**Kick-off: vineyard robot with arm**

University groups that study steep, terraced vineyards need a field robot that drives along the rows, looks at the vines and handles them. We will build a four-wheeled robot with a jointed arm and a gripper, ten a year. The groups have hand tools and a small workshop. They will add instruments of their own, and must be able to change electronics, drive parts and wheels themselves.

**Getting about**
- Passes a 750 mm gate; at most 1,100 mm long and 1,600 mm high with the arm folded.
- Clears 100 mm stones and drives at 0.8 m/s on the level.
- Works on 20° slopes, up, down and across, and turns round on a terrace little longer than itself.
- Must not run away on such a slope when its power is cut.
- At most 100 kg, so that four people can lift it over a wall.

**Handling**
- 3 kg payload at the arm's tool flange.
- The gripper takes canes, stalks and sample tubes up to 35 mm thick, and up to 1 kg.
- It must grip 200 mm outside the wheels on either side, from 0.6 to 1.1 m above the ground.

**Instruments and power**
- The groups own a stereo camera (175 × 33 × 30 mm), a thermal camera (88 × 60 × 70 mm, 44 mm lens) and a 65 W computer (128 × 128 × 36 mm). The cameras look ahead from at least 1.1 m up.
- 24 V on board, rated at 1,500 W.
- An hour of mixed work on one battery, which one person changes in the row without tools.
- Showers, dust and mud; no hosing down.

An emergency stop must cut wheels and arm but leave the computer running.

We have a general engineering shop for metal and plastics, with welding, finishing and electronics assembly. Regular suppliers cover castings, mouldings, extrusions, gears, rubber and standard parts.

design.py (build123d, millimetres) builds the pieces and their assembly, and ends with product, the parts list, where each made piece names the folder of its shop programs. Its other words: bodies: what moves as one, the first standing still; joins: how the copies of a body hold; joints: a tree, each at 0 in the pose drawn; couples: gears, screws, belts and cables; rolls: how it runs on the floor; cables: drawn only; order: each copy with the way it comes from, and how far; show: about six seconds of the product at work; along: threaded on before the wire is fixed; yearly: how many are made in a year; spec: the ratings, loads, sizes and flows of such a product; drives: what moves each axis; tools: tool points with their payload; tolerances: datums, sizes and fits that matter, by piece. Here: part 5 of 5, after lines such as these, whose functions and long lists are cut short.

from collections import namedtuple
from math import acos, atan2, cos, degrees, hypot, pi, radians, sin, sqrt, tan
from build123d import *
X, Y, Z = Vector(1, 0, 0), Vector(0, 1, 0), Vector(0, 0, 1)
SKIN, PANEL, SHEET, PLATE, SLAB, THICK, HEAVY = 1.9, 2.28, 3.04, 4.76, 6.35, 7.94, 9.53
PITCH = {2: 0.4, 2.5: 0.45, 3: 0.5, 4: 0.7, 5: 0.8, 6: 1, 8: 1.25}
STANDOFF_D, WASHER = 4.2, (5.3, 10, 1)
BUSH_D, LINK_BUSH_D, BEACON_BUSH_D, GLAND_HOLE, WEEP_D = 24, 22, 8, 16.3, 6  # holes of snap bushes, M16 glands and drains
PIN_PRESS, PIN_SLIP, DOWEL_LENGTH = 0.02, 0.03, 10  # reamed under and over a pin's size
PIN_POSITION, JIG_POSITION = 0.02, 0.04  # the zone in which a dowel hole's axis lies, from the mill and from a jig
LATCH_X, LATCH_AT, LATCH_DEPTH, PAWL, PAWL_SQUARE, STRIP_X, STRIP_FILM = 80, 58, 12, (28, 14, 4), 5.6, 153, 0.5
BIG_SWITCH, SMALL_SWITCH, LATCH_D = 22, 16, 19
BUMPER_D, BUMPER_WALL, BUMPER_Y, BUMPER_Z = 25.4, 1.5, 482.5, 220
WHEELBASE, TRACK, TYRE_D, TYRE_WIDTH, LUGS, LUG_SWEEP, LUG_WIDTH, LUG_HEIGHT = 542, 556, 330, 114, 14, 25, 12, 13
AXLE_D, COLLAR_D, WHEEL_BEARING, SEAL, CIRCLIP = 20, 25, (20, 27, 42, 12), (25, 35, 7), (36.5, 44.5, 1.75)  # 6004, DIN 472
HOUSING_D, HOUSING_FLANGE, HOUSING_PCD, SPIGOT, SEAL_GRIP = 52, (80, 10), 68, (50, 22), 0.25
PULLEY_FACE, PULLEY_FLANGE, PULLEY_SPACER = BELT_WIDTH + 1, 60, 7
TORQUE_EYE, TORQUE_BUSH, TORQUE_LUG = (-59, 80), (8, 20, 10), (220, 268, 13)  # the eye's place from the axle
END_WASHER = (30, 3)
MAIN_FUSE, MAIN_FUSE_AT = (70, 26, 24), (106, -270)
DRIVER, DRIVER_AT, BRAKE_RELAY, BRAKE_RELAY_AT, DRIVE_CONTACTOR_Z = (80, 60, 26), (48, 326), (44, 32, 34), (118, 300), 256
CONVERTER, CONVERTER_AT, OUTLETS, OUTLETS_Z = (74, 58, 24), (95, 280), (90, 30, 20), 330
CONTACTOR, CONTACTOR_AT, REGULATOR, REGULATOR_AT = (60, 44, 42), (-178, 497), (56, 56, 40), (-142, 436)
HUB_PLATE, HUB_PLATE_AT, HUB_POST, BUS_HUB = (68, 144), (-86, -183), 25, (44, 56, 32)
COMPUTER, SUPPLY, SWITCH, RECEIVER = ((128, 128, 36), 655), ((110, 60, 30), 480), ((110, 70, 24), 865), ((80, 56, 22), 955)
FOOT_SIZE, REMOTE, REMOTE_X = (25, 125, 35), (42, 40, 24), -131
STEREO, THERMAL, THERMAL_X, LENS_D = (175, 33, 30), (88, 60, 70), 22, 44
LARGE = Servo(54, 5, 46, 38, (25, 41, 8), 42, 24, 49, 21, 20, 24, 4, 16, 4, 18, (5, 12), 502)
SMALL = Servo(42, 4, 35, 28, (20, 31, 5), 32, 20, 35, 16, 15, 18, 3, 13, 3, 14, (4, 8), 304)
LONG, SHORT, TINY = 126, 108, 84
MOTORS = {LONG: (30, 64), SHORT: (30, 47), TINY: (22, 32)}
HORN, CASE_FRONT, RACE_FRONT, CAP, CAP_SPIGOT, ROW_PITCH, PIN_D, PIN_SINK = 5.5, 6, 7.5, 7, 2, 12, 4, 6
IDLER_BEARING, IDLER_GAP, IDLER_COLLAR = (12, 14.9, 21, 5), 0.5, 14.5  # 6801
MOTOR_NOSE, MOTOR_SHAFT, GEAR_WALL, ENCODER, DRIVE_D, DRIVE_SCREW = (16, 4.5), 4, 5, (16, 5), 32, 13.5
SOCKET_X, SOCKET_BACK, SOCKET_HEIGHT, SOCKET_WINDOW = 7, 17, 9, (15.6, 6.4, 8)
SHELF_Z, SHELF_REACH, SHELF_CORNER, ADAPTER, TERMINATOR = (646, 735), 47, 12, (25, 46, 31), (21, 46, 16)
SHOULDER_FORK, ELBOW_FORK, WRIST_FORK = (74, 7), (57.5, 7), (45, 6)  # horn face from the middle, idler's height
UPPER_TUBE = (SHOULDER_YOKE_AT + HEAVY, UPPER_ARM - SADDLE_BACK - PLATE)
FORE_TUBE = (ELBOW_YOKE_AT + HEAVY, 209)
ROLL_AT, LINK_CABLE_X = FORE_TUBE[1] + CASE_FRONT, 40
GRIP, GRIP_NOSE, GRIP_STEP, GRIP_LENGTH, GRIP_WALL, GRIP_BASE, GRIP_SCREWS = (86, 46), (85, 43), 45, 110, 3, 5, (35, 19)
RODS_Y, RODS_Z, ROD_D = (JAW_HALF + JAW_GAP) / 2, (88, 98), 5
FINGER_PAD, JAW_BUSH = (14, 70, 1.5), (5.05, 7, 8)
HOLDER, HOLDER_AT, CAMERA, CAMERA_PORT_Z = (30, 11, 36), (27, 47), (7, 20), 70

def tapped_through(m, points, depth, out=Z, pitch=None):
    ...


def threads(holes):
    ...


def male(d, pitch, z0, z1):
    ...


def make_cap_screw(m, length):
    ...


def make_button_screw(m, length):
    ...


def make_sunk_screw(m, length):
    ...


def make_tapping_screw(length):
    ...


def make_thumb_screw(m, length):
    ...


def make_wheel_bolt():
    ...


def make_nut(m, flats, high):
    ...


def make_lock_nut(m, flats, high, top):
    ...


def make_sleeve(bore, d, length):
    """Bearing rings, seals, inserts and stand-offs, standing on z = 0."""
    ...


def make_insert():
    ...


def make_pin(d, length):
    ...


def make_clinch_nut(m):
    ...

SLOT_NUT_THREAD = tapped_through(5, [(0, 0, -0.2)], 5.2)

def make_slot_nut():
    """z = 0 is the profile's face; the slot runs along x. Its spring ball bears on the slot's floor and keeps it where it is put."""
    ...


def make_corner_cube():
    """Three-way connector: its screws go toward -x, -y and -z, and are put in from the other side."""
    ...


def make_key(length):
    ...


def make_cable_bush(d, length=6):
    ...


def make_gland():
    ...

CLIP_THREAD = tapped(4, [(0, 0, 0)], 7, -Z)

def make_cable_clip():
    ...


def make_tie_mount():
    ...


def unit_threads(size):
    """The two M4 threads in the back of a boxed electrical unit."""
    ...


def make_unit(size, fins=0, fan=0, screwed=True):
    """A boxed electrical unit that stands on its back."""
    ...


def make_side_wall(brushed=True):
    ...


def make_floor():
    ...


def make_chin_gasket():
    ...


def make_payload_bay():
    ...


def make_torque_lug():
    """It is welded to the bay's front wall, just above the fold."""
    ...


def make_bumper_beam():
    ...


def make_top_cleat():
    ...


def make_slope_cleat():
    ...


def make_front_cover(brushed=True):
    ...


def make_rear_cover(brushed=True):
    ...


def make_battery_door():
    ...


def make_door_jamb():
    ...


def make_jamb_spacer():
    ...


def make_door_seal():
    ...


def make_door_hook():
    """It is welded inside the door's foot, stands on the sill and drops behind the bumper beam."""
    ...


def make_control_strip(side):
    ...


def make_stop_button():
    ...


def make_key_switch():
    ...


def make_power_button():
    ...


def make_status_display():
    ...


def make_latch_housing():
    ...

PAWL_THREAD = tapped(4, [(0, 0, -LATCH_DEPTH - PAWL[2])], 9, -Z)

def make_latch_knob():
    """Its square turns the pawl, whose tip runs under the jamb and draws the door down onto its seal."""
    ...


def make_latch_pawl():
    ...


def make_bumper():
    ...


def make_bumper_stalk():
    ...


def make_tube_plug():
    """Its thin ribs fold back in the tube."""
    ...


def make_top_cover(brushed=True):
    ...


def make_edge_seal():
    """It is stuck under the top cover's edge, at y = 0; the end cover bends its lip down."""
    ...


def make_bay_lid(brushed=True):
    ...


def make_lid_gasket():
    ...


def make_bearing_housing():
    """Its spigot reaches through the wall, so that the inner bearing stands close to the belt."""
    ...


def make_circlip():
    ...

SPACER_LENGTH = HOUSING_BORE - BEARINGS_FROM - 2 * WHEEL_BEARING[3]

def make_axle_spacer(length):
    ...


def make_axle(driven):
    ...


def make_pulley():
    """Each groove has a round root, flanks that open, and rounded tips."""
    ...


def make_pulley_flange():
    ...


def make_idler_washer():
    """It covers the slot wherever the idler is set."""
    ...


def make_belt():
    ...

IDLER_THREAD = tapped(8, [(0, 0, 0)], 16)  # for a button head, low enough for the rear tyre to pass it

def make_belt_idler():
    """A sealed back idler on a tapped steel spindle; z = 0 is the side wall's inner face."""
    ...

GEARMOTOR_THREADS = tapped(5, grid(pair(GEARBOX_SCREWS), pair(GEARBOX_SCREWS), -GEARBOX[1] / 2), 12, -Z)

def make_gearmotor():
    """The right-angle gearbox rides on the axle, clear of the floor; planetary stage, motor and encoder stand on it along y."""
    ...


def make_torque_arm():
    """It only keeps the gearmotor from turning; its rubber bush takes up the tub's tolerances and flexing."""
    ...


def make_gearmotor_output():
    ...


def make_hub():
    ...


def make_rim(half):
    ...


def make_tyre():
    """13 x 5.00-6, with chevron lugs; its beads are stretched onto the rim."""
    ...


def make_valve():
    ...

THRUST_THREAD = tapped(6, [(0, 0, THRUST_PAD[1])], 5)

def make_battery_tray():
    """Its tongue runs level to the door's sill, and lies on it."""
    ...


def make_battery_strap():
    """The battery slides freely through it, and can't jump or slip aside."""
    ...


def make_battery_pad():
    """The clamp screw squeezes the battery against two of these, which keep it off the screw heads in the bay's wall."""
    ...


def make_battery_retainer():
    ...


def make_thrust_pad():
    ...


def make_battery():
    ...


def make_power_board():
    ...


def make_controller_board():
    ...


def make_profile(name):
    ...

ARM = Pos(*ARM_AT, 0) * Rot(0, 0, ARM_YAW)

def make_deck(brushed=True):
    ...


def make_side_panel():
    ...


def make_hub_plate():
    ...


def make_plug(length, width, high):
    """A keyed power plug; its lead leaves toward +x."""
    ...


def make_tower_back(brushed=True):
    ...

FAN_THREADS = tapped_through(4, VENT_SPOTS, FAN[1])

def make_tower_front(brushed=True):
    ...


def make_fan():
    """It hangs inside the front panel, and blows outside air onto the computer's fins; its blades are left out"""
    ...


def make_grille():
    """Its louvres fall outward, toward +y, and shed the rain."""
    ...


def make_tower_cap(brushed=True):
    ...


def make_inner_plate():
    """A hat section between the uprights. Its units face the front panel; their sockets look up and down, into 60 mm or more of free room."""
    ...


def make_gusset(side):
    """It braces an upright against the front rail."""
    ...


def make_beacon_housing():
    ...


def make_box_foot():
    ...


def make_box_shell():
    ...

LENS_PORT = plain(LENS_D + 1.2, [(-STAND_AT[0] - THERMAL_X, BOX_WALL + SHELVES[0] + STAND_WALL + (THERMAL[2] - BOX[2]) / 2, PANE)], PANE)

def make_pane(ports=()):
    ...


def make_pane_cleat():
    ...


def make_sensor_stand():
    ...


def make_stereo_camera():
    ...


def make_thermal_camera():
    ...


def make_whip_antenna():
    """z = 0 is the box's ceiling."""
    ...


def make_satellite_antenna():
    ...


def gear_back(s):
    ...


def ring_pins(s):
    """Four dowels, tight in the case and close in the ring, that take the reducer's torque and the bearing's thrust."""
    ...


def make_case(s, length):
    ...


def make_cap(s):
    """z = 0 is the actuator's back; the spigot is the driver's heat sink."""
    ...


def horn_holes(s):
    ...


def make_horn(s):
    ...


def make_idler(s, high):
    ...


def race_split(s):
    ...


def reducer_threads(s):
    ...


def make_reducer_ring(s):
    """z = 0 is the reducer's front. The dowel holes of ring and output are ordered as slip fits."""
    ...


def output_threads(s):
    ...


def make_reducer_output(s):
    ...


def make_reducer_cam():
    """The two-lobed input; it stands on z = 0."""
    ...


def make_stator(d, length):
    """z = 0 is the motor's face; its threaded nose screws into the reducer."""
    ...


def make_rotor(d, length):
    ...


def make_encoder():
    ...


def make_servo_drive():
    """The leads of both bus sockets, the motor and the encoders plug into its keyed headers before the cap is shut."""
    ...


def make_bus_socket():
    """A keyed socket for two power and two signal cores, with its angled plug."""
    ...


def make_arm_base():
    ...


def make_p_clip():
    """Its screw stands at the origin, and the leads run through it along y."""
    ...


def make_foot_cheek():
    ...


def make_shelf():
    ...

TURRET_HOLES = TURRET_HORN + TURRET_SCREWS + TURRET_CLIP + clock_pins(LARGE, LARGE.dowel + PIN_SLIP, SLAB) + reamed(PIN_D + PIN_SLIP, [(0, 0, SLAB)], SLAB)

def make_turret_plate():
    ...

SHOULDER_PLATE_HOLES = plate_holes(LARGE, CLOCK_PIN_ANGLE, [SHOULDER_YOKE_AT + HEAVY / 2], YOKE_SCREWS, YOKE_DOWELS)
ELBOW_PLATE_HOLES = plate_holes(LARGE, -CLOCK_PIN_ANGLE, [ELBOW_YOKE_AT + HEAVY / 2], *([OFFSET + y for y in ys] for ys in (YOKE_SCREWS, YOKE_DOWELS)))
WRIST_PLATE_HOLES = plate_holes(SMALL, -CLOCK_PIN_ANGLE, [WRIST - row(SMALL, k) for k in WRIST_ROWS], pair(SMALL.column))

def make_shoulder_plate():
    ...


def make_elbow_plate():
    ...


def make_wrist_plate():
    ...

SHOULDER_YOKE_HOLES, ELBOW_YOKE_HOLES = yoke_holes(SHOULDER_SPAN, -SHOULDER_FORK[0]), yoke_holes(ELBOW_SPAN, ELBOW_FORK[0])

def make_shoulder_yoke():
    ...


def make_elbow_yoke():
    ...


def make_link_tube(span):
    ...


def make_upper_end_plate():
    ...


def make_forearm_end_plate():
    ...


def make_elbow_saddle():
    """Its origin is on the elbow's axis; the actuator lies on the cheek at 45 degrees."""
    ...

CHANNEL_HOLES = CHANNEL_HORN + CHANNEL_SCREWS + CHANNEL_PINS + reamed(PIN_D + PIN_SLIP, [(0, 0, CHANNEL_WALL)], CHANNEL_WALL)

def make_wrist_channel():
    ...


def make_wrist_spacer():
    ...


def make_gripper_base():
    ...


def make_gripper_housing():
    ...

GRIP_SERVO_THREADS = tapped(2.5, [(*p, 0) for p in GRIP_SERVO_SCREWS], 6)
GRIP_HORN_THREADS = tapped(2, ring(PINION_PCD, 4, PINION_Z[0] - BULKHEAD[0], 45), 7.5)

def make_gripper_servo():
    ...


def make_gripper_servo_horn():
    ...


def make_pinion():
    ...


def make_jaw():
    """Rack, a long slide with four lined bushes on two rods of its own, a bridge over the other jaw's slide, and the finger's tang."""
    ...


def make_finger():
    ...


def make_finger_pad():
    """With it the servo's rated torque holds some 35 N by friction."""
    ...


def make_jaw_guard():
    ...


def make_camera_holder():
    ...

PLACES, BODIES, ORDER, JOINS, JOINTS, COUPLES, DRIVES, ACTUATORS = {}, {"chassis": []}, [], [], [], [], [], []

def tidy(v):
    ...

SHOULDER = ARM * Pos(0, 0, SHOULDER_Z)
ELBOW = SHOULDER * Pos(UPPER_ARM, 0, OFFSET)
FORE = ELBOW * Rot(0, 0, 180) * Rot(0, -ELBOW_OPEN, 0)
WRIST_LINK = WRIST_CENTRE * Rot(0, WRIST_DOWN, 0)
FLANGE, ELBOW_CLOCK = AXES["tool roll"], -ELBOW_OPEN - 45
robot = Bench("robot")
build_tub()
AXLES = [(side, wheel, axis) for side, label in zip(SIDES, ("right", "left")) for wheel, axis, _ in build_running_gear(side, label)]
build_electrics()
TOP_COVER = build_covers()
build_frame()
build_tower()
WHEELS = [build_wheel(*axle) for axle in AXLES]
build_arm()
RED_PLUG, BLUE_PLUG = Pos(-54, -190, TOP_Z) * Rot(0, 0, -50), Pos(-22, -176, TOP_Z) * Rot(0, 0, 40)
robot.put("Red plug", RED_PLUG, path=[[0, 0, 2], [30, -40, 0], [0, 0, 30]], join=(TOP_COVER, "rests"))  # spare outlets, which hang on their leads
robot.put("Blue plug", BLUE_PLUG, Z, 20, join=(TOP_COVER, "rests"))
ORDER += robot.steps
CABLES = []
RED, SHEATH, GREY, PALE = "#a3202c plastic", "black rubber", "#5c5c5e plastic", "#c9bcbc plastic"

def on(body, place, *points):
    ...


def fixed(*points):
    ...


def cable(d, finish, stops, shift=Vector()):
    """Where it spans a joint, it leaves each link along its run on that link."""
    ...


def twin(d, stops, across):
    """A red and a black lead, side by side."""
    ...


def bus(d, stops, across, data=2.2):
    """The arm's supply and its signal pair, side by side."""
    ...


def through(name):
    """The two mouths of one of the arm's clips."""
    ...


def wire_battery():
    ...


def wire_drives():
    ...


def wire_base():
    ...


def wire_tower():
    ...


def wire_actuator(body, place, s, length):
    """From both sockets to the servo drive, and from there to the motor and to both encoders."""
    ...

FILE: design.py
def wire_arm():
    for actuator in ACTUATORS:
        wire_actuator(*actuator)
    clip = lambda body, name, way=1: [(body, p) for p in through(name)[::way]]
    twin(3.7, fixed((-145.7, -170, 500), (-132, -167, 500), (-122, -150, 492), (-138, -134, 486), (-159, -130, 478), (-163, -130, 464)), Y)
    twin(3.7, fixed((-147.7, -164, 414), (-135, -165, 418), (-124, -170, 442), (-110, -180, 446), (-106, -184, 427.4)), Y)
    loom = on("chassis", ARM, (-30, -50, 481), (-56, -70, 515), (-75, -85, 552), (-86, -74, 592), (-76, -38, 616), (-52, 4, 617), (-22, 48, 617), (24, 56, 618), (58, 36, 626))
    cable(12, PALE, loom)
    bus(3.7, fixed((-86, -212, 427.4), (-86, -215, 442), (-92, -238, 458), (-97, -260, 470)) + loom + on("chassis", ARM, (61, 18, 634), (50, 8, 636), (36, SOCKET_X, 635)), Z)
    adapter = on("chassis", ARM, (-43, 16, 640), (-41, 12, 668), (-41, 12, 682))
    cable(3, SHEATH, fixed((-104, -214, 427.4), (-104, -217, 442), (-103, -240, 460), (-101, -260, 472)) + loom[:6] + adapter)
    twin(2, on("chassis", ARM, (-40, 19, 722), (-40, 27, 721), (-40, 31, 710), (-40, 27, 700), (-40, 19, 699)), X)
    spare = fixed((-103, -158, 428), (-100, -115, 428), (-76, -67, 420), (-14, -37, 415), (44, -52, 405), (56, -105, 395), (22, -140, 383), (-8, -164, 377))
    cable(11, PALE, spare)
    twin(3.7, fixed((-92, -200, 427.4), (-93, -197, 440), (-99, -180, 441)) + spare[:2], X)
    cable(4, SHEATH, on("chassis", RED_PLUG, (10, 0, 5), (26, 0, 4), (44, -14, 3), (20, -44, 4)) + fixed((-104, -228, 376), (-127, -218, 386), (-130, -207, 403), (-116, -204, 408)))
    usb = fixed((-110, -215, 470), (-122, -130, 468), (-150, -66, 440), (-186, -22, 402), (-198, 25, 393), (-198, 110, 393), (-176, 166, 400), (-128, 177, 416), (-92, 178, 417), (0, 186, 436), (66, 156, 474), (72, 152, 526), (26, 146, 548), (18, 142, 591))
    cable(3, SHEATH, on("chassis", ARM, (-41, 4, 682), (-41, 4, 668), (-44, 8, 640)) + loom[5::-1] + usb)

    # The waist's loop comes in above the shelf, which it clears all round
    slack = clip("chassis", "foot", -1) + on("chassis", ARM, (90, 17, 617), (125, 42, 624), (158, 60, 624), (168, 60, 656), (153, 54, 703), (104, 52, 730))
    slack += on("turret", ARM, (58, 66, 740), (10, 62, 741), (-22, 55, 743), (-32, 42, 753)) + clip("turret", "waist", -1)
    foot = on("chassis", ARM, (36, -SOCKET_X, 635), (45, -13, 644), (42, -20, 668), (40, -19, 692), (41, -9, 702), (43, 0, 690), (44, 2, 655), (49, 9, 624))
    bus(3.7, foot + slack + on("turret", SHOULDER, (-34, 9, -9), (-34, 15, 5), (-32, 26, SOCKET_X)), Vector(1, 1).normalized() * 0.8)
    cable(11, SHEATH, slack[4:8])
    upper = on("turret", SHOULDER, (-29, 49, 25), (-18, 40, 32)) + clip("turret", "shoulder", -1) + on("turret", SHOULDER, (-14, 9, 34), (-24, 0, 35), (-27, -8, 36), (-27, -16, 36))
    upper += on("upper arm", SHOULDER, (33, -30, 35), (37, -36, 26), (38, -29, 13), (42, -19, 6), (54, -17, 2), (120, -32, 0), (200, -LINK_CABLE_X, 0), (228, -LINK_CABLE_X, 0))
    elbow = on("upper arm", ELBOW, (-20, -42, -34), (0, -44, -38.8), (10, -45, -33), (33, -45, -10), (38.8, -45, 0), (33, -42, 10), (28, -26, 15))  # close to the case, under the yoke's sweep
    bus(3, on("turret", SHOULDER, (-32, 44, -SOCKET_X), (-33, 51, 4)) + upper + elbow + on("upper arm", ELBOW, (27.5, 12, 16), (27.6, 24.7, 17.7)), Y)
    fore = on("upper arm", ELBOW, (0, 46, 39), (-11, 33, 34)) + clip("upper arm", "elbow") + on("upper arm", ELBOW, (-13, 2, 34), (0, -2, 39.5), (16, -4, 35.5), (28, -8, 27), (30, -17, 26))
    fore += on("forearm", FORE, (30, 26, 47), (33, 16, 45), (42, 7, 39), (53, 0, 34), (63, -14, 30), (68, -36, 30), (88, -41, 30), (98, -18, 30), (96, 18, 33))  # the elbow's slack lies in the tube
    bus(3, on("upper arm", ELBOW, (17.7, 42.3, 27.6), (12, 49, 32)) + fore + on("forearm", FORE, (103, 34, 37), (115.2, 33, 37)), Y)
    roll = on("forearm", FORE, (108, 45, 17), (84, 45, 17), (72, 45, 30), (84, 45, 43), (124, 45, 43), (176, 44, 34), (200, 42, 30), (216, 42, 30), (227, 41, 42))  # so does the roll's
    roll += on("wrist yoke", FORE, (229, 23, 61), (228, 0, 62), (227, -23, 61), (226, -42, 48))
    bus(3, on("forearm", FORE, (132.8, 33, 23), (136, 42, 20), (126, 46, 18)) + roll + on("wrist yoke", FORE, (227, -46, 30), (231, -36, 23), (232, -26, 23)), (X * 2 + Z).normalized())
    pitch = on("wrist yoke", FORE, (230, -35, 56), (236, -20, 63), (238, 4, 63), (250, 10, 63), (263, 0, 64), (281, -4, 62)) + on("wrist", WRIST_LINK, (40, -8, 31))
    bus(2.5, on("wrist yoke", FORE, (232, -26, 37), (230, -36, 43)) + pitch + on("wrist", WRIST_LINK, (47.2, -SOCKET_X, 26)), X)
    hand = on("wrist", WRIST_LINK, (64.8, SOCKET_X, 26), (75, 0, 30), (78, -18, 28), (82, -26, 14)) + clip("wrist", "hand")
    hand += on("wrist", WRIST_LINK, (107, -34, -3), (100, -52, -8), (94, -52, 14), (102, -30, 32), (108, -6, 34))  # a loop for half a turn each way
    cable(4.5, SHEATH, hand + on("gripper", FLANGE, (32, 0, -6), (32, 0, 6), (29, 0, 20), (20, 0, 31), (11, 0, 33)))
    side = -(GRIP_NOSE[1] + HOLDER[1]) / 2
    lens = on("gripper", FLANGE, (HOLDER_AT[0], side, CAMERA_PORT_Z + 3), (HOLDER_AT[0] - 4, side, CAMERA_PORT_Z), (12, side, CAMERA_PORT_Z), (4, side, 56), (1, side, 22), (2, side - 3, 6), (3, side - 10, -2))
    lens += clip("wrist", "camera") + on("wrist", WRIST_LINK, (80, 26, 16), (72, 22, 30), (84, 4, 40), (76, -20, 36), (58, -18, 31))  # it slides in its clip, and draws on this loop
    back = pitch[::-1] + roll[::-1] + fore[::-1] + on("upper arm", ELBOW, (12, 49, 32), (24, 47, 24), (31, 30, 26), (29, 4, 17)) + elbow[::-1] + upper[::-1]
    back += on("turret", SHOULDER, (-36, 50, 4), (-39, 30, 0), (-35, 11, -10)) + slack[::-1] + on("chassis", ARM, (52, 14, 620), (50, 30, 622)) + loom[7:5:-1]
    cable(3, "#8d8c94 plastic", lens + back + on("chassis", ARM, (-42, 24, 634), (-41, -4, 664), (-41, -4, 682)))


wire_battery()
wire_drives()
wire_base()
wire_tower()
wire_arm()


def made(material, finish):
    return {"material": material, "finish": finish}


def bought(name, finish, grams=None, material=None, **words):
    return {"bought": name, "finish": finish, **({"grams": grams} if grams else {}), **({"material": material} if material else {}), **words}


def pinned(holes, *datums, position=PIN_POSITION):
    """A piece that is dowelled to another. Its datums are the face that seats, a bore if it has one, and then the dowel holes."""
    pins = sorted((h for h in holes if h.kind in ("ream", "dowel")), key=lambda h: round(hypot(h.at.X, h.at.Y), 1))
    spots = [tidy(h.at - h.out * h.depth / 2) for h in pins]
    return {"general": "ISO 2768-mK", "datums": [*map(tidy, datums), *spots][:3], "features": [{"at": at, "size": "H7", "position": position, "ra": 0.8} for at in spots]}


def pinned_case(s):
    return pinned(ring_pins(s), (0, s.side / 2 - 2, -CASE_FRONT), (s.gear_d / 2, 0, 2 - gear_back(s)), position=JIG_POSITION)


def copies(name, piece):
    return [place * piece for place in PLACES[name]]


if __name__ == "__main__":
    assembly = Compound(children=[
        *copies("Side wall", make_side_wall()),  # Side wall
        *copies("Floor", make_floor()),  # Floor
        *copies("Payload bay", make_payload_bay()),  # Payload bay
        *copies("Bumper beam", make_bumper_beam()),  # Bumper beam
        *copies("Torque lug", make_torque_lug()),  # Torque lug
        *copies("Chin gasket", make_chin_gasket()),  # Chin gasket
        *copies("Top cleat", make_top_cleat()),  # Top cleat
        *copies("Slope cleat", make_slope_cleat()),  # Slope cleat
        *copies("Rear cover", make_rear_cover()),  # Rear cover
        *copies("Front cover", make_front_cover()),  # Front cover
        *copies("Battery door", make_battery_door()),  # Battery door
        *copies("Top cover", make_top_cover()),  # Top cover
        *copies("Door jamb", make_door_jamb()),  # Door jamb
        *copies("Jamb spacer", make_jamb_spacer()),  # Jamb spacer
        *copies("Door hook", make_door_hook()),  # Door hook
        *copies("Right strip", make_control_strip(1)),  # Right strip
        *copies("Left strip", make_control_strip(-1)),  # Left strip
        *copies("Bumper", make_bumper()),  # Bumper
        *copies("Bumper stalk", make_bumper_stalk()),  # Bumper stalk
        *copies("Bay lid", make_bay_lid()),  # Bay lid
        *copies("Lid gasket", make_lid_gasket()),  # Lid gasket
        *copies("Bearing housing", make_bearing_housing()),  # Bearing housing
        *copies("Bearing spacer", make_axle_spacer(SPACER_LENGTH)),  # Bearing spacer
        *copies("Drive axle", make_axle(1)),  # Drive axle
        *copies("Trailing axle", make_axle(0)),  # Trailing axle
        *copies("Pulley", make_pulley()),  # Pulley
        *copies("Pulley flange", make_pulley_flange()),  # Pulley flange
        *copies("Pulley spacer", make_axle_spacer(PULLEY_SPACER)),  # Pulley spacer
        *copies("Torque arm", make_torque_arm()),  # Torque arm
        *copies("Idler washer", make_idler_washer()),  # Idler washer
        *copies("Hub", make_hub()),  # Hub
        *copies("Inner rim", make_rim("inner")),  # Inner rim
        *copies("Outer rim", make_rim("outer")),  # Outer rim
        *copies("Battery tray", make_battery_tray()),  # Battery tray
        *copies("Battery strap", make_battery_strap()),  # Battery strap
        *copies("Battery retainer", make_battery_retainer()),  # Battery retainer
        *copies("Power board", make_power_board()),  # Power board
        *copies("Controller board", make_controller_board()),  # Controller board
        *copies("Right rail", make_profile("Right rail")),  # Right rail
        *copies("Left rail", make_profile("Left rail")),  # Left rail
        *copies("End rail", make_profile("End rail")),  # End rail
        *copies("Post", make_profile("Post")),  # Post
        *copies("Deck beam", make_profile("Deck beam")),  # Deck beam
        *copies("Deck tie", make_profile("Deck tie")),  # Deck tie
        *copies("Tower bar", make_profile("Tower bar")),  # Tower bar
        *copies("Upright", make_profile("Upright")),  # Upright
        *copies("Deck", make_deck()),  # Deck
        *copies("Side panel", make_side_panel()),  # Side panel
        *copies("Hub plate", make_hub_plate()),  # Hub plate
        *copies("Tower back", make_tower_back()),  # Tower back
        *copies("Tower front", make_tower_front()),  # Tower front
        *copies("Tower cap", make_tower_cap()),  # Tower cap
        *copies("Inner plate", make_inner_plate()),  # Inner plate
        *copies("Right gusset", make_gusset(1)),  # Right gusset
        *copies("Left gusset", make_gusset(-1)),  # Left gusset
        *copies("Beacon housing", make_beacon_housing()),  # Beacon housing
        *copies("Box foot", make_box_foot()),  # Box foot
        *copies("Box shell", make_box_shell()),  # Box shell
        *copies("Rear pane", make_pane()),  # Rear pane
        *copies("Front pane", make_pane(LENS_PORT)),  # Front pane
        *copies("Pane cleat", make_pane_cleat()),  # Pane cleat
        *copies("Sensor stand", make_sensor_stand()),  # Sensor stand
        *copies("Long case", make_case(LARGE, LONG)),  # Long case
        *copies("Short case", make_case(LARGE, SHORT)),  # Short case
        *copies("Small case", make_case(SMALL, TINY)),  # Small case
        *copies("Large cap", make_cap(LARGE)),  # Large cap
        *copies("Large horn", make_horn(LARGE)),  # Large horn
        *copies("Large idler", make_idler(LARGE, ELBOW_FORK[1])),  # Large idler
        *copies("Small cap", make_cap(SMALL)),  # Small cap
        *copies("Small horn", make_horn(SMALL)),  # Small horn
        *copies("Small idler", make_idler(SMALL, WRIST_FORK[1])),  # Small idler
        *copies("Arm base", make_arm_base()),  # Arm base
        *copies("Foot cheek", make_foot_cheek()),  # Foot cheek
        *copies("Turret plate", make_turret_plate()),  # Turret plate
        *copies("Shoulder plate", make_shoulder_plate()),  # Shoulder plate
        *copies("Elbow plate", make_elbow_plate()),  # Elbow plate
        *copies("Wrist plate", make_wrist_plate()),  # Wrist plate
        *copies("Shoulder yoke", make_shoulder_yoke()),  # Shoulder yoke
        *copies("Elbow yoke", make_elbow_yoke()),  # Elbow yoke
        *copies("Upper end plate", make_upper_end_plate()),  # Upper end plate
        *copies("Forearm end plate", make_forearm_end_plate()),  # Forearm end plate
        *copies("Elbow saddle", make_elbow_saddle()),  # Elbow saddle
        *copies("Wrist channel", make_wrist_channel()),  # Wrist channel
        *copies("Wrist spacer", make_wrist_spacer()),  # Wrist spacer
        *copies("Shelf", make_shelf()),  # Shelf
        *copies("Upper tube", make_link_tube(UPPER_TUBE)),  # Upper tube
        *copies("Forearm tube", make_link_tube(FORE_TUBE)),  # Forearm tube
        *copies("Gripper base", make_gripper_base()),  # Gripper base
        *copies("Gripper housing", make_gripper_housing()),  # Gripper housing
        *copies("Jaw", make_jaw()),  # Jaw
        *copies("Pinion", make_pinion()),  # Pinion
        *copies("Finger", make_finger()),  # Finger
        *copies("Finger pad", make_finger_pad()),  # Finger pad
        *copies("Jaw guard", make_jaw_guard()),  # Jaw guard
        *copies("Camera holder", make_camera_holder()),  # Camera holder
        *copies("Tyre", make_tyre()),  # Tyre
        *copies("Valve", make_valve()),  # Valve
        *copies("Wheel bearing inner ring", make_sleeve(*WHEEL_BEARING[:2], WHEEL_BEARING[3])),  # Wheel bearing inner ring
        *copies("Wheel bearing outer ring", make_sleeve(WHEEL_BEARING[1] + 0.4, *WHEEL_BEARING[2:])),  # Wheel bearing outer ring
        *copies("Shaft seal", make_sleeve(SEAL[0], SEAL[1] + SEAL_GRIP, SEAL[2])),  # Shaft seal
        *copies("Circlip", make_circlip()),  # Circlip
        *copies("Key 28", make_key(28)),  # Key 28
        *copies("Key 90", make_key(90)),  # Key 90
        *copies("End washer", make_sleeve(8.4, *END_WASHER)),  # End washer
        *copies("Belt", make_belt()),  # Belt
        *copies("Belt idler", make_belt_idler()),  # Belt idler
        *copies("Gearmotor", make_gearmotor()),  # Gearmotor
        *copies("Gearmotor output", make_gearmotor_output()),  # Gearmotor output
        *copies("Torque bush", make_sleeve(TORQUE_BUSH[0] + 0.1, TORQUE_BUSH[1] + 0.1, TORQUE_BUSH[2])),  # Torque bush
        *copies("Battery", make_battery()),  # Battery
        *copies("Motor driver", make_unit(DRIVER, fins=9)),  # Motor driver
        *copies("Brake relay", make_unit(BRAKE_RELAY)),  # Brake relay
        *copies("Drive contactor", make_unit(CONTACTOR)),  # Drive contactor
        *copies("Converter 12 V", make_unit(CONVERTER, fins=8)),  # Converter 12 V
        *copies("Converter 5 V", make_unit(CONVERTER, fins=8)),  # Converter 5 V
        *copies("Main fuse", make_unit(MAIN_FUSE)),  # Main fuse
        *copies("Outlet block", make_unit(OUTLETS)),  # Outlet block
        *copies("Contactor", make_unit(CONTACTOR)),  # Contactor
        *copies("Arm regulator", make_unit(REGULATOR, fan=46)),  # Arm regulator
        *copies("Bus hub", make_unit(BUS_HUB)),  # Bus hub
        *copies("Computer", make_unit(COMPUTER[0], fins=14)),  # Computer
        *copies("Fan", make_fan()),  # Fan
        *copies("Grille", make_grille()),  # Grille
        *copies("Tower converter", make_unit(SUPPLY[0], fins=12)),  # Tower converter
        *copies("Network switch", make_unit(SWITCH[0])),  # Network switch
        *copies("Satellite receiver", make_unit(RECEIVER[0])),  # Satellite receiver
        *copies("Ranging beacon", make_unit((46, 34, 12), screwed=False)),  # Ranging beacon
        *copies("Inertial unit", make_unit((28, 34, 26), screwed=False)),  # Inertial unit
        *copies("Radio", make_unit((30, 34, 28), screwed=False)),  # Radio
        *copies("Camera interface", make_unit((30, 42, 58), screwed=False)),  # Camera interface
        *copies("Bus adapter", make_unit(ADAPTER, screwed=False)),  # Bus adapter
        *copies("Bus terminator", make_unit(TERMINATOR, screwed=False)),  # Bus terminator
        *copies("Stereo camera", make_stereo_camera()),  # Stereo camera
        *copies("Thermal camera", make_thermal_camera()),  # Thermal camera
        *copies("Whip antenna", make_whip_antenna()),  # Whip antenna
        *copies("Satellite antenna", make_satellite_antenna()),  # Satellite antenna
        *copies("Antenna nut", make_nut(8, 11, 3)),  # Antenna nut
        *copies("Stop button", make_stop_button()),  # Stop button
        *copies("Key switch", make_key_switch()),  # Key switch
        *copies("Power button", make_power_button()),  # Power button
        *copies("Status display", make_status_display()),  # Status display
        *copies("Panel nut M22", make_nut(22, 27, 4)),  # Panel nut M22
        *copies("Panel nut M19", make_nut(19, 22, 4)),  # Panel nut M19
        *copies("Panel nut M16", make_nut(16, 19, 4)),  # Panel nut M16
        *copies("Latch housing", make_latch_housing()),  # Latch housing
        *copies("Latch knob", make_latch_knob()),  # Latch knob
        *copies("Latch pawl", make_latch_pawl()),  # Latch pawl
        *copies("Tie mount", make_tie_mount()),  # Tie mount
        *copies("Tube plug", make_tube_plug()),  # Tube plug
        *copies("Cable bush", make_cable_bush(BUSH_D)),  # Cable bush
        *copies("Link bush", make_cable_bush(LINK_BUSH_D, PLATE)),  # Link bush
        *copies("Beacon bush", make_cable_bush(BEACON_BUSH_D)),  # Beacon bush
        *copies("Battery pad", make_battery_pad()),  # Battery pad
        *copies("Thrust pad", make_thrust_pad()),  # Thrust pad
        *copies("Door seal", make_door_seal()),  # Door seal
        *copies("Edge seal", make_edge_seal()),  # Edge seal
        *copies("Gamepad receiver", make_unit(REMOTE, screwed=False)),  # Gamepad receiver
        *copies("Gland", make_gland()),  # Gland
        *copies("Gland nut", make_nut(16, 20, 4)),  # Gland nut
        *copies("Cable clip", make_cable_clip()),  # Cable clip
        *copies("P clip", make_p_clip()),  # P clip
        *copies("Red plug", make_plug(20, 16, 10)),  # Red plug
        *copies("Blue plug", make_plug(36, 26, 14)),  # Blue plug
        *copies("Slot nut", make_slot_nut()),  # Slot nut
        *copies("Corner cube", make_corner_cube()),  # Corner cube
        *copies("Large output bearing inner ring", make_sleeve(LARGE.race[0], race_split(LARGE) - 0.3, LARGE.race[2])),  # Large output bearing inner ring
        *copies("Large output bearing outer ring", make_sleeve(race_split(LARGE), *LARGE.race[1:])),  # Large output bearing outer ring
        *copies("Large reducer ring", make_reducer_ring(LARGE)),  # Large reducer ring
        *copies("Large reducer output", make_reducer_output(LARGE)),  # Large reducer output
        *copies("Large reducer cam", make_reducer_cam()),  # Large reducer cam
        *copies("Small output bearing inner ring", make_sleeve(SMALL.race[0], race_split(SMALL) - 0.3, SMALL.race[2])),  # Small output bearing inner ring
        *copies("Small output bearing outer ring", make_sleeve(race_split(SMALL), *SMALL.race[1:])),  # Small output bearing outer ring
        *copies("Small reducer ring", make_reducer_ring(SMALL)),  # Small reducer ring
        *copies("Small reducer output", make_reducer_output(SMALL)),  # Small reducer output
        *copies("Small reducer cam", make_reducer_cam()),  # Small reducer cam
        *copies("Stator 200 W", make_stator(*MOTORS[LONG])),  # Stator 200 W
        *copies("Rotor 200 W", make_rotor(*MOTORS[LONG])),  # Rotor 200 W
        *copies("Stator 100 W", make_stator(*MOTORS[SHORT])),  # Stator 100 W
        *copies("Rotor 100 W", make_rotor(*MOTORS[SHORT])),  # Rotor 100 W
        *copies("Stator 20 W", make_stator(*MOTORS[TINY])),  # Stator 20 W
        *copies("Rotor 20 W", make_rotor(*MOTORS[TINY])),  # Rotor 20 W
        *copies("Encoder", make_encoder()),  # Encoder
        *copies("Servo drive", make_servo_drive()),  # Servo drive
        *copies("Bus socket", make_bus_socket()),  # Bus socket
        *copies("Idler bearing inner ring", make_sleeve(*IDLER_BEARING[:2], IDLER_BEARING[3])),  # Idler bearing inner ring
        *copies("Idler bearing outer ring", make_sleeve(IDLER_BEARING[1] + 0.3, *IDLER_BEARING[2:])),  # Idler bearing outer ring
        *copies("Dowel 3", make_pin(3, DOWEL_LENGTH)),  # Dowel 3
        *copies("Dowel 4", make_pin(4, DOWEL_LENGTH)),  # Dowel 4
        *copies("Dowel 4x8", make_pin(*SMALL.ring_pin)),  # Dowel 4x8
        *copies("Dowel 5x12", make_pin(*LARGE.ring_pin)),  # Dowel 5x12
        *copies("Clock pin 3", make_pin(3, DOWEL_LENGTH)),  # Clock pin 3
        *copies("Clock pin 4", make_pin(4, DOWEL_LENGTH)),  # Clock pin 4
        *copies("Washer M5", make_sleeve(*WASHER)),  # Washer M5
        *copies("Centre pin", make_pin(PIN_D, 10)),  # Centre pin
        *copies("Gripper servo", make_gripper_servo()),  # Gripper servo
        *copies("Gripper servo horn", make_gripper_servo_horn()),  # Gripper servo horn
        *copies("Guide rod", make_pin(ROD_D, GRIP_NOSE[0])),  # Guide rod
        *copies("Jaw bush", make_sleeve(*JAW_BUSH)),  # Jaw bush
        *copies("Finger camera", make_pin(*CAMERA)),  # Finger camera
        *copies("Wheel bolt M8x16", make_wheel_bolt()),  # Wheel bolt M8x16
        *copies("Lock nut M6", make_lock_nut(6, 10, 5.2, 7)),  # Lock nut M6
        *copies("Insert M5x8", make_insert()),  # Insert M5x8
        *copies("Clinch nut M3", make_clinch_nut(3)),  # Clinch nut M3
        *copies("Clinch nut M4", make_clinch_nut(4)),  # Clinch nut M4
        *copies("Clinch nut M5", make_clinch_nut(5)),  # Clinch nut M5
        *copies("Clinch nut M6", make_clinch_nut(6)),  # Clinch nut M6
        *copies("Standoff M3x10", make_sleeve(3, STANDOFF_D, 10)),  # Standoff M3x10
        *copies("Standoff M3x15", make_sleeve(3, STANDOFF_D, 15)),  # Standoff M3x15
        *copies("Standoff M3x25", make_sleeve(3, STANDOFF_D, 25)),  # Standoff M3x25
        *copies("Thumb screw M5x10", make_thumb_screw(5, 10)),  # Thumb screw M5x10
        *copies("Thumb screw M6x30", make_thumb_screw(6, 30)),  # Thumb screw M6x30
        *copies("Black screw M4x8", make_button_screw(4, 8)),  # Black screw M4x8
        *copies("Black screw M4x10", make_button_screw(4, 10)),  # Black screw M4x10
        *copies("Black screw M4x16", make_button_screw(4, 16)),  # Black screw M4x16
        *copies("Black screw M4x20", make_button_screw(4, 20)),  # Black screw M4x20
        *copies("Black screw M5x8", make_button_screw(5, 8)),  # Black screw M5x8
        *copies("Black screw M5x16", make_button_screw(5, 16)),  # Black screw M5x16
        *copies("Black screw M6x12", make_button_screw(6, 12)),  # Black screw M6x12
        *copies("Black screw M8x20", make_button_screw(8, 20)),  # Black screw M8x20
        *copies("Button screw M3x10", make_button_screw(3, 10)),  # Button screw M3x10
        *copies("Button screw M3x14", make_button_screw(3, 14)),  # Button screw M3x14
        *copies("Button screw M4x8", make_button_screw(4, 8)),  # Button screw M4x8
        *copies("Button screw M4x10", make_button_screw(4, 10)),  # Button screw M4x10
        *copies("Button screw M4x12", make_button_screw(4, 12)),  # Button screw M4x12
        *copies("Button screw M5x6", make_button_screw(5, 6)),  # Button screw M5x6
        *copies("Button screw M5x8", make_button_screw(5, 8)),  # Button screw M5x8
        *copies("Button screw M5x10", make_button_screw(5, 10)),  # Button screw M5x10
        *copies("Button screw M5x12", make_button_screw(5, 12)),  # Button screw M5x12
        *copies("Button screw M5x16", make_button_screw(5, 16)),  # Button screw M5x16
        *copies("Cap screw M2x20", make_cap_screw(2, 20)),  # Cap screw M2x20
        *copies("Cap screw M2.5x6", make_cap_screw(2.5, 6)),  # Cap screw M2.5x6
        *copies("Cap screw M2.5x8", make_cap_screw(2.5, 8)),  # Cap screw M2.5x8
        *copies("Cap screw M3x8", make_cap_screw(3, 8)),  # Cap screw M3x8
        *copies("Cap screw M3x10", make_cap_screw(3, 10)),  # Cap screw M3x10
        *copies("Cap screw M3x12", make_cap_screw(3, 12)),  # Cap screw M3x12
        *copies("Cap screw M3x14", make_cap_screw(3, 14)),  # Cap screw M3x14
        *copies("Cap screw M3x35", make_cap_screw(3, 35)),  # Cap screw M3x35
        *copies("Cap screw M4x12", make_cap_screw(4, 12)),  # Cap screw M4x12
        *copies("Cap screw M4x16", make_cap_screw(4, 16)),  # Cap screw M4x16
        *copies("Cap screw M4x20", make_cap_screw(4, 20)),  # Cap screw M4x20
        *copies("Cap screw M5x16", make_cap_screw(5, 16)),  # Cap screw M5x16
        *copies("Cap screw M5x20", make_cap_screw(5, 20)),  # Cap screw M5x20
        *copies("Cap screw M5x25", make_cap_screw(5, 25)),  # Cap screw M5x25
        *copies("Cap screw M5x50", make_cap_screw(5, 50)),  # Cap screw M5x50
        *copies("Cap screw M6x20", make_cap_screw(6, 20)),  # Cap screw M6x20
        *copies("Cap screw M8x20", make_cap_screw(8, 20)),  # Cap screw M8x20
        *copies("Cap screw M8x80", make_cap_screw(8, 80)),  # Cap screw M8x80
        *copies("Sunk screw M3x8", make_sunk_screw(3, 8)),  # Sunk screw M3x8
        *copies("Sunk screw M3x10", make_sunk_screw(3, 10)),  # Sunk screw M3x10
        *copies("Sunk screw M3x12", make_sunk_screw(3, 12)),  # Sunk screw M3x12
        *copies("Sunk screw M3x16", make_sunk_screw(3, 16)),  # Sunk screw M3x16
        *copies("Sunk screw M4x20", make_sunk_screw(4, 20)),  # Sunk screw M4x20
        *copies("Sunk screw M5x20", make_sunk_screw(5, 20)),  # Sunk screw M5x20
        *copies("Tapping screw 2.9x4.5", make_tapping_screw(4.5)),  # Tapping screw 2.9x4.5
        *copies("Tapping screw 2.9x9.5", make_tapping_screw(9.5)),  # Tapping screw 2.9x9.5
        *copies("Tapping screw 2.9x13", make_tapping_screw(13)),  # Tapping screw 2.9x13
    ])

SHEET_AL, BAR_AL, PROFILE_AL, STEEL, EPDM = "aluminium 5052-H32", "aluminium 6061-T6", "aluminium 6063-T6", "mild steel S235", "rubber EPDM"
BLACK, YELLOW, BROWN, ANODISED, WHITE, DARK = "#1b1b1c paint", "#f2b21c paint", "#2a2123 paint", "black anodised", "#eeeae2 plastic", "#19191a plastic"
GEARMOTOR = "brushed DC motor 24 V 280 W with 79:1 right-angle gear and quadrature encoder, hollow shaft 20"
LARGE_REDUCER, SMALL_REDUCER = (f"cycloidal reducer {s.ratio}:1, {s.gear_d} mm, with absolute output encoder" for s in (LARGE, SMALL))
GRIPPER_SERVO, LATCH = "bus servo 24 V 3.3 N m, RS-485", "wing-knob compression latch 19 mm with detent"
SCREWS = {
    "Cap screw": ("ISO4762", "blackened steel"), "Button screw": ("ISO7380", "stainless steel"), "Black screw": ("ISO7380", "blackened steel"),
    "Sunk screw": ("ISO10642", "blackened steel"), "Tapping screw": ("TAPPING", "stainless steel"),
}
PIECES = {
    "Side wall": made(SHEET_AL, BLACK),
    "Floor": made(SHEET_AL, BLACK),
    "Payload bay": made(SHEET_AL, BLACK),
    "Bumper beam": made(SHEET_AL, BLACK),
    "Torque lug": made(SHEET_AL, BLACK),
    "Chin gasket": made(EPDM, SHEATH),
    "Top cleat": made(BAR_AL, "aluminium"),
    "Slope cleat": made(BAR_AL, "aluminium"),
    "Rear cover": made(SHEET_AL, YELLOW),
    "Front cover": made(SHEET_AL, YELLOW),
    "Battery door": made(SHEET_AL, YELLOW),
    "Top cover": made(SHEET_AL, YELLOW),
    "Door jamb": made(SHEET_AL, "aluminium"),
    "Jamb spacer": made(SHEET_AL, "aluminium"),
    "Door hook": made(SHEET_AL, YELLOW),
    "Right strip": made("PC", "#6f6c74 plastic"),
    "Left strip": made("PC", "#6f6c74 plastic"),
    "Bumper": made(STEEL, BLACK),
    "Bumper stalk": made(STEEL, BLACK),
    "Bay lid": made(SHEET_AL, BLACK),
    "Lid gasket": made(EPDM, SHEATH),
    "Bearing housing": made(BAR_AL, ANODISED),
    "Bearing spacer": made(STEEL, "steel"),
    "Drive axle": made("steel C45", "steel"),
    "Trailing axle": made("steel C45", "steel"),
    "Pulley": made(BAR_AL, "aluminium"),
    "Pulley flange": made(SHEET_AL, "aluminium"),
    "Pulley spacer": made(STEEL, "steel"),
    "Torque arm": made(SHEET_AL, "aluminium"),
    "Idler washer": made(SHEET_AL, BLACK),
    "Hub": made("steel C45", "blackened steel"),
    "Inner rim": made("steel DC01", BLACK),
    "Outer rim": made("steel DC01", BLACK),
    "Battery tray": made(SHEET_AL, "aluminium"),
    "Battery strap": made(SHEET_AL, "aluminium"),
    "Battery retainer": made(SHEET_AL, "aluminium"),
    "Power board": made("FR4", "green plastic"),
    "Controller board": made("FR4", "green plastic"),
    "Right rail": made(PROFILE_AL, ANODISED),
    "Left rail": made(PROFILE_AL, ANODISED),
    "End rail": made(PROFILE_AL, ANODISED),
    "Post": made(PROFILE_AL, ANODISED),
    "Deck beam": made(PROFILE_AL, ANODISED),
    "Deck tie": made(PROFILE_AL, ANODISED),
    "Tower bar": made(PROFILE_AL, "aluminium"),
    "Upright": made(PROFILE_AL, "aluminium"),
    "Deck": made(SHEET_AL, BLACK),
    "Side panel": made(SHEET_AL, BLACK),
    "Hub plate": made(SHEET_AL, BLACK),
    "Tower back": made(SHEET_AL, BROWN),
    "Tower front": made(SHEET_AL, BROWN),
    "Tower cap": made(SHEET_AL, "aluminium"),
    "Inner plate": made(SHEET_AL, "aluminium"),
    "Right gusset": made(SHEET_AL, BLACK),
    "Left gusset": made(SHEET_AL, BLACK),
    "Beacon housing": made("ASA", WHITE),
    "Box foot": made("ASA", WHITE),
    "Box shell": made("ABS", WHITE),
    "Rear pane": made("acrylic", "clear"),
    "Front pane": made("acrylic", "clear"),
    "Pane cleat": made("ABS", WHITE),
    "Sensor stand": made("PA12", WHITE),
    "Long case": made(BAR_AL, ANODISED),
    "Short case": made(BAR_AL, ANODISED),
    "Small case": made(BAR_AL, ANODISED),
    "Large cap": made(BAR_AL, ANODISED),
    "Large horn": made("aluminium 7075-T6", "aluminium"),
    "Large idler": made(BAR_AL, ANODISED),
    "Small cap": made(BAR_AL, ANODISED),

    "Small horn": made("aluminium 7075-T6", "aluminium"),
    "Small idler": made(BAR_AL, ANODISED),
    "Arm base": made(BAR_AL, ANODISED),
    "Foot cheek": made(BAR_AL, ANODISED),
    "Turret plate": made(BAR_AL, ANODISED),
    "Shoulder plate": made(BAR_AL, ANODISED),
    "Elbow plate": made(BAR_AL, ANODISED),
    "Wrist plate": made(BAR_AL, ANODISED),
    "Shoulder yoke": made(BAR_AL, ANODISED),
    "Elbow yoke": made(BAR_AL, ANODISED),
    "Upper end plate": made(BAR_AL, ANODISED),
    "Forearm end plate": made(BAR_AL, ANODISED),
    "Elbow saddle": made(BAR_AL, ANODISED),
    "Wrist channel": made(BAR_AL, ANODISED),
    "Wrist spacer": made(BAR_AL, ANODISED),
    "Shelf": made(SHEET_AL, ANODISED),
    "Upper tube": made(PROFILE_AL, ANODISED),
    "Forearm tube": made(PROFILE_AL, ANODISED),
    "Gripper base": made("PA12", DARK),
    "Gripper housing": made("PA12", DARK),
    "Jaw": made("PA12", DARK),
    "Pinion": made("brass C360", "brass"),
    "Finger": made("PETG", "#c8741c plastic"),
    "Finger pad": made("rubber NR", "#c8741c plastic"),
    "Jaw guard": made("PETG", "#8d8c94 plastic"),
    "Camera holder": made("PETG", "#3f9fdc plastic"),
    "Tyre": bought("tyre 13 x 5.00-6, chevron tread, with inner tube", "black rubber", 1750, "rubber NR"),
    "Valve": bought("tyre valve TR13", "black rubber", 8, "rubber EPDM"),
    "Wheel bearing inner ring": bought("BEARING 6004", "steel"),
    "Wheel bearing outer ring": bought("BEARING 6004", "steel"),
    "Shaft seal": bought("radial shaft seal 25 x 35 x 7", "black rubber", 6, "rubber NBR"),
    "Circlip": bought("internal circlip DIN 472 42 x 1.75", "blackened steel", 5.4, "spring steel", flexible=True),
    "Key 28": bought("parallel key DIN 6885 A 6 x 6 x 28", "steel", 7.5, "steel C45"),
    "Key 90": bought("parallel key DIN 6885 A 6 x 6 x 90", "steel", 25, "steel C45"),
    "End washer": bought("shaft end washer 8.4 x 30 x 3", "zinc steel", 15, "steel"),
    "Belt": bought("toothed belt 1264-8M-30, high-power grade with glass cord", "black rubber", 215, "rubber CR"),
    "Belt idler": bought("sealed aluminium belt idler roller 75 x 32 on a steel spindle, tapped M8", "aluminium", 330, threads=threads(IDLER_THREAD)),
    "Gearmotor": bought(GEARMOTOR, "dark grey paint", 3650, threads=threads(GEARMOTOR_THREADS)),
    "Gearmotor output": bought(GEARMOTOR, "steel", 250),
    "Torque bush": bought("bonded rubber bush 8 x 20 x 10 with steel core", "black rubber", 8, "rubber NR"),
    "Battery": bought("sealed lead-acid battery pack 24 V 20 Ah with handle and 120 A socket", "dark grey plastic", 13000),
    "Motor driver": bought("brushed motor driver 24 V 40 A, PWM input", "aluminium", 240, threads=threads(unit_threads(DRIVER))),
    "Brake relay": bought("changeover power relay 24 V DC 60 A with coil suppressor", DARK, 70, threads=threads(unit_threads(BRAKE_RELAY))),
    "Drive contactor": bought("DC contactor 24 V 100 A with coil suppressor", DARK, 210, threads=threads(unit_threads(CONTACTOR))),
    "Converter 12 V": bought("DC-DC converter 24 V to 12 V 5 A", "aluminium", 190, threads=threads(unit_threads(CONVERTER))),
    "Converter 5 V": bought("DC-DC converter 24 V to 5 V 5 A", "aluminium", 190, threads=threads(unit_threads(CONVERTER))),
    "Main fuse": bought("bolt-down fuse 58 V 100 A in a covered holder", DARK, 55, threads=threads(unit_threads(MAIN_FUSE))),
    "Outlet block": bought("fused outlet block, 5 V, 12 V and 24 V at 5 A", DARK, 80, threads=threads(unit_threads(OUTLETS))),
    "Contactor": bought("DC contactor 24 V 50 A with coil suppressor", DARK, 160, threads=threads(unit_threads(CONTACTOR))),
    "Arm regulator": bought("shunt regulator 24 V, 50 A through, with brake resistor and guarded fan", "#3a3733 plastic", 210, threads=threads(unit_threads(REGULATOR))),
    "Bus hub": bought("fused power and RS-485 hub 24 V 30 A", DARK, 70, threads=threads(unit_threads(BUS_HUB))),
    "Computer": bought("fanless computer 19 V 65 W", "dark grey paint", 1100, threads=threads(unit_threads(COMPUTER[0]))),
    "Fan": bought("axial fan 80 x 15, 24 V 2 W, 60 m3/h", DARK, 60, threads=threads(FAN_THREADS)),
    "Grille": bought("louvred rain grille 92 x 92", DARK, 35, "ASA"),
    "Tower converter": bought("DC-DC converter 24 V to 19 V 100 W", "aluminium", 380, threads=threads(unit_threads(SUPPLY[0]))),
    "Network switch": bought("Ethernet switch, 5 ports with power over Ethernet, 19 V 10 W", "dark grey paint", 260, threads=threads(unit_threads(SWITCH[0]))),
    "Satellite receiver": bought("satellite receiver 5 V 2 W", "aluminium", 130, threads=threads(unit_threads(RECEIVER[0]))),
    "Ranging beacon": bought("sub-GHz ranging beacon module 5 V", DARK, 20),
    "Inertial unit": bought("inertial unit, USB 5 V", DARK, 35),
    "Radio": bought("radio modem, USB 5 V", "#7b625c plastic", 40),
    "Camera interface": bought("USB camera hub 5 V", DARK, 70),
    "Bus adapter": bought("USB to RS-485 adapter with one hub port", "#9a9692 plastic", 30),
    "Bus terminator": bought("RS-485 bias and termination box 5 V", DARK, 15),
    "Stereo camera": bought("stereo camera, 120 mm base, USB 5 V", DARK, 160, threads=threads(unit_threads((60,)))),
    "Thermal camera": bought("thermal camera, USB 5 V", DARK, 420, threads=threads(unit_threads(THERMAL))),
    "Whip antenna": bought("bulkhead whip antenna 868 MHz", DARK, 30, threads=male(8, 0.75, 0, 12)),
    "Satellite antenna": bought("stud-mount satellite antenna", DARK, 70, threads=male(8, 0.75, 0, -9)),
    "Antenna nut": bought("panel nut M8 x 0.75", "brass", 1.3, "brass", threads=threads(tapped_through(8, [(0, 0, 3)], 3, pitch=0.75))),
    "Stop button": bought("emergency stop button 22 mm, normally closed, 24 V 5 A", "#d8202c plastic", 45, threads=male(BIG_SWITCH, 1, 0, -12)),
    "Key switch": bought("key switch 16 mm 24 V 3 A, with two keys on a ring", "chrome", 35, threads=male(SMALL_SWITCH, 1, 0, -12)),
    "Power button": bought("latching lit push button 16 mm 24 V 3 A", "#e4ebf2 plastic", 20, threads=male(SMALL_SWITCH, 1, 0, -12)),
    "Status display": bought("membrane status display with five LEDs 5 V", "#b9bcc4 plastic", 8),
    "Panel nut M22": bought("panel nut M22 x 1", "steel", 7, "steel", threads=threads(tapped_through(22, [(0, 0, 4)], 4, pitch=1))),
    "Panel nut M19": bought("panel nut M19 x 1", "steel", 4.3, "steel", threads=threads(tapped_through(19, [(0, 0, 4)], 4, pitch=1))),
    "Panel nut M16": bought("panel nut M16 x 1", "steel", 3.4, "steel", threads=threads(tapped_through(16, [(0, 0, 4)], 4, pitch=1))),
    "Latch housing": bought(LATCH, DARK, 9, threads=male(LATCH_D, 1, 0, -LATCH_DEPTH)),
    "Latch knob": bought(LATCH, DARK, 14, threads=threads(PAWL_THREAD)),
    "Latch pawl": bought("pawl with square hole for compression latch", "zinc steel", 16, "steel"),
    "Tie mount": bought("self-adhesive cable tie mount 15 x 15", WHITE, 0.6, "PA6"),
    "Tube plug": bought("ribbed tube plug 25.4", DARK, 2, "LDPE", flexible=True),
    "Cable bush": bought("snap-in cable bush 24", DARK, 0.8, "PA6"),
    "Link bush": bought("snap-in cable bush 22", DARK, 0.6, "PA6"),
    "Beacon bush": bought("snap-in cable bush 8", DARK, 0.25, "PA6"),
    "Battery pad": bought("self-adhesive foam tape 25 x 8", "black foam", 4, "foam"),
    "Thrust pad": bought("swivel thrust pad 25, M6", DARK, 5, "PA6", threads=threads(THRUST_THREAD)),
    "Door seal": bought("self-adhesive foam tape 9 x 3", "black foam", 0.6, "foam"),
    "Edge seal": bought("self-adhesive lip seal strip 12 x 1.2", "black rubber", 7, "rubber EPDM"),
    "Gamepad receiver": bought("wireless gamepad receiver, Ethernet, 2 W", DARK, 45),
    "Gland": bought("GLAND M16", DARK),
    "Gland nut": bought("gland lock nut M16 x 1.5", DARK, 2, "PA6", threads=threads(tapped_through(16, [(0, 0, 4)], 4, pitch=1.5))),
    "Cable clip": bought("cable tie block M4", DARK, 2, "PA6", threads=threads(CLIP_THREAD)),
    "P clip": bought("cable P-clip 9, M3", DARK, 0.5, "PA6"),
    "Red plug": bought("keyed power plug 24 V 30 A, red", "#c22a1e plastic", 10),
    "Blue plug": bought("keyed power plug 24 V 30 A, blue", "#2f6db5 plastic", 25),
    "Slot nut": bought("T-slot nut M5 with spring ball, slot 6", "zinc steel", 3, "steel", threads=threads(SLOT_NUT_THREAD)),
    "Corner cube": bought("three-way cube connector for 20 mm profile", ANODISED, 11, "aluminium"),
    "Large output bearing inner ring": bought("sealed crossed roller bearing 25 x 41 x 8", "steel", 20, "steel"),
    "Large output bearing outer ring": bought("sealed crossed roller bearing 25 x 41 x 8", "steel", 30, "steel"),
    "Large reducer ring": bought(LARGE_REDUCER, "steel", 85, "steel", threads=threads(reducer_threads(LARGE))),
    "Large reducer output": bought(LARGE_REDUCER, "steel", 57, "steel", threads=threads(output_threads(LARGE))),
    "Large reducer cam": bought(LARGE_REDUCER, "steel", 1.5, "steel"),
    "Small output bearing inner ring": bought("sealed crossed roller bearing 20 x 31 x 5", "steel", 6, "steel"),
    "Small output bearing outer ring": bought("sealed crossed roller bearing 20 x 31 x 5", "steel", 9, "steel"),
    "Small reducer ring": bought(SMALL_REDUCER, "steel", 42, "steel", threads=threads(reducer_threads(SMALL))),
    "Small reducer output": bought(SMALL_REDUCER, "steel", 26, "steel", threads=threads(output_threads(SMALL))),
    "Small reducer cam": bought(SMALL_REDUCER, "steel", 1.5, "steel"),
    "Stator 200 W": bought("brushless servo motor 24 V 200 W", "blackened steel", 240, threads=male(MOTOR_NOSE[0], 1, 0, MOTOR_NOSE[1])),
    "Rotor 200 W": bought("brushless servo motor 24 V 200 W", "steel", 60),
    "Stator 100 W": bought("brushless servo motor 24 V 100 W", "blackened steel", 170, threads=male(MOTOR_NOSE[0], 1, 0, MOTOR_NOSE[1])),
    "Rotor 100 W": bought("brushless servo motor 24 V 100 W", "steel", 40),
    "Stator 20 W": bought("coreless servo motor 24 V 20 W", "blackened steel", 52, threads=male(MOTOR_NOSE[0], 1, 0, MOTOR_NOSE[1])),
    "Rotor 20 W": bought("coreless servo motor 24 V 20 W", "steel", 13),
    "Encoder": bought("incremental magnetic encoder 5 V, 1000 counts", DARK, 3),
    "Servo drive": bought("servo drive module 24 V 15 A with 30 A feed-through, RS-485", "green plastic", 10),
    "Bus socket": bought("keyed hybrid socket with angled plug, 24 V 30 A and RS-485", DARK, 3),
    "Idler bearing inner ring": bought("BEARING 6801", "steel"),
    "Idler bearing outer ring": bought("BEARING 6801", "steel"),
    "Dowel 3": bought("hardened dowel pin ISO 8734 3 x 10", "steel", 0.55, "bearing steel 100Cr6"),
    "Dowel 4": bought("hardened dowel pin ISO 8734 4 x 10", "steel", 1, "bearing steel 100Cr6"),
    "Dowel 4x8": bought("hardened dowel pin ISO 8734 4 x 8", "blackened steel", 0.8, "bearing steel 100Cr6"),
    "Dowel 5x12": bought("hardened dowel pin ISO 8734 5 x 12", "blackened steel", 1.8, "bearing steel 100Cr6"),
    "Clock pin 3": bought("hardened dowel pin ISO 8734 3 x 10, blackened", "blackened steel", 0.55, "bearing steel 100Cr6"),
    "Clock pin 4": bought("hardened dowel pin ISO 8734 4 x 10, blackened", "blackened steel", 1, "bearing steel 100Cr6"),
    "Washer M5": bought("ISO7089 M5", "stainless steel"),
    "Centre pin": bought("ISO2338 4x10", "steel"),
    "Gripper servo": bought(GRIPPER_SERVO, DARK, 76, threads=threads(GRIP_SERVO_THREADS)),
    "Gripper servo horn": bought(GRIPPER_SERVO, "aluminium", 6, threads=threads(GRIP_HORN_THREADS)),
    "Guide rod": bought("ground stainless shaft 5 h6 x 85", "steel", 13, "stainless steel 420"),
    "Jaw bush": bought("PTFE-lined plain bush 5 x 7 x 8", "steel", 1.1),
    "Finger camera": bought("endoscope camera 7 mm with plug-in lead, USB 5 V", "steel", 4),
    "Wheel bolt M8x16": bought("ISO4017 M8x16", "zinc steel"),
    "Lock nut M6": bought("ISO7040 M6", "zinc steel"),
    "Insert M5x8": bought("INSERT M5x8", "brass"),
    "Clinch nut M3": bought("CLINCH M3", "zinc steel"),
    "Clinch nut M4": bought("CLINCH M4", "zinc steel"),
    "Clinch nut M5": bought("CLINCH M5", "zinc steel"),
    "Clinch nut M6": bought("CLINCH M6", "zinc steel"),
    "Standoff M3x10": bought("STANDOFF M3x10", "zinc steel"),
    "Standoff M3x15": bought("STANDOFF M3x15", "zinc steel"),
    "Standoff M3x25": bought("STANDOFF M3x25", "zinc steel"),
    "Thumb screw M5x10": bought("knurled thumb screw DIN 464 M5 x 10", "zinc steel", 15, "steel", threads=male(5, PITCH[5], 0, -10)),
    "Thumb screw M6x30": bought("knurled thumb screw DIN 464 M6 x 30", "zinc steel", 30, "steel", threads=male(6, PITCH[6], 0, -30)),
}
for title in PLACES:
    kind, _, size = title.rpartition(" ")
    if kind in SCREWS:
        PIECES[title] = bought(f"{SCREWS[kind][0]} {size}", SCREWS[kind][1])
    elif "bought" not in PIECES[title]:
        PIECES[title]["folder"] = title.lower().replace(" ", "_")

product = {
    "name": "Vineyard robot with arm",
    "yearly": 10,
    "pieces": PIECES,
    "bodies": BODIES,
    "joins": JOINS,
    "joints": JOINTS,
    "couples": COUPLES,
    "drives": DRIVES,
    # The arm's 3 kg are rated at its flange. The gripper's mass and length leave the wrist 1.3 kg in the fingers.
    "tools": [{"on": "Small horn-2", "at": tidy(FLANGE.position), "payload_kg": 3}],
    "rolls": {"along": [0, 1, 0], "wheels": WHEELS},
    "cables": CABLES,
    "order": ORDER,
    # Each piece's dowel holes are reamed in one clamping: on the mill, and the cases' in a box jig.
    "tolerances": {
        "Long case": pinned_case(LARGE),
        "Short case": pinned_case(LARGE),
        "Small case": pinned_case(SMALL),
        "Large horn": pinned(horn_holes(LARGE), (0, LARGE.pcd / 3, 0)),
        "Small horn": pinned(horn_holes(SMALL), (0, SMALL.pcd / 3, 0)),
        "Turret plate": pinned(TURRET_HOLES, (0, LARGE.pcd / 3, 0)),
        "Shoulder plate": pinned(SHOULDER_PLATE_HOLES, (0, LARGE.pcd / 3, 0)),
        "Elbow plate": pinned(ELBOW_PLATE_HOLES, (0, LARGE.pcd / 3, PLATE)),
        "Wrist plate": pinned(WRIST_PLATE_HOLES, (0, SMALL.pcd / 3, PLATE)),
        "Wrist channel": pinned(CHANNEL_HOLES, (0, LARGE.pcd / 3, 0)),
        "Shoulder yoke": pinned(SHOULDER_YOKE_HOLES, (-SHOULDER_FORK[0], 0, HEAVY / 2)),
        "Elbow yoke": pinned(ELBOW_YOKE_HOLES, (ELBOW_FORK[0], 0, HEAVY / 2)),
    },
    "show": [
        {"move": {"roll": 400}, "seconds": 1.2},
        {"move": {"shoulder": 95, "elbow": -105, "wrist pitch": -20}, "seconds": 1.4},
        {"move": {"waist": 25, "shoulder": 125, "elbow": -135, "forearm roll": 40, "wrist pitch": -45, "tool roll": 50}, "seconds": 1.2},
        {"move": {"grip": 95}, "seconds": 0.6},
        {"move": {"waist": 70, "shoulder": 95, "elbow": -80, "forearm roll": 0, "wrist pitch": 30, "tool roll": 0}, "seconds": 1.3},
        {"move": {"grip": 0}, "seconds": 0.6},
    ],
    "spec": {"grams": 75000, "size": [TRACK + TYRE_WIDTH, 2 * BUMPER_Y + BUMPER_D, None], "volts": 24, "watts": 1500},
}
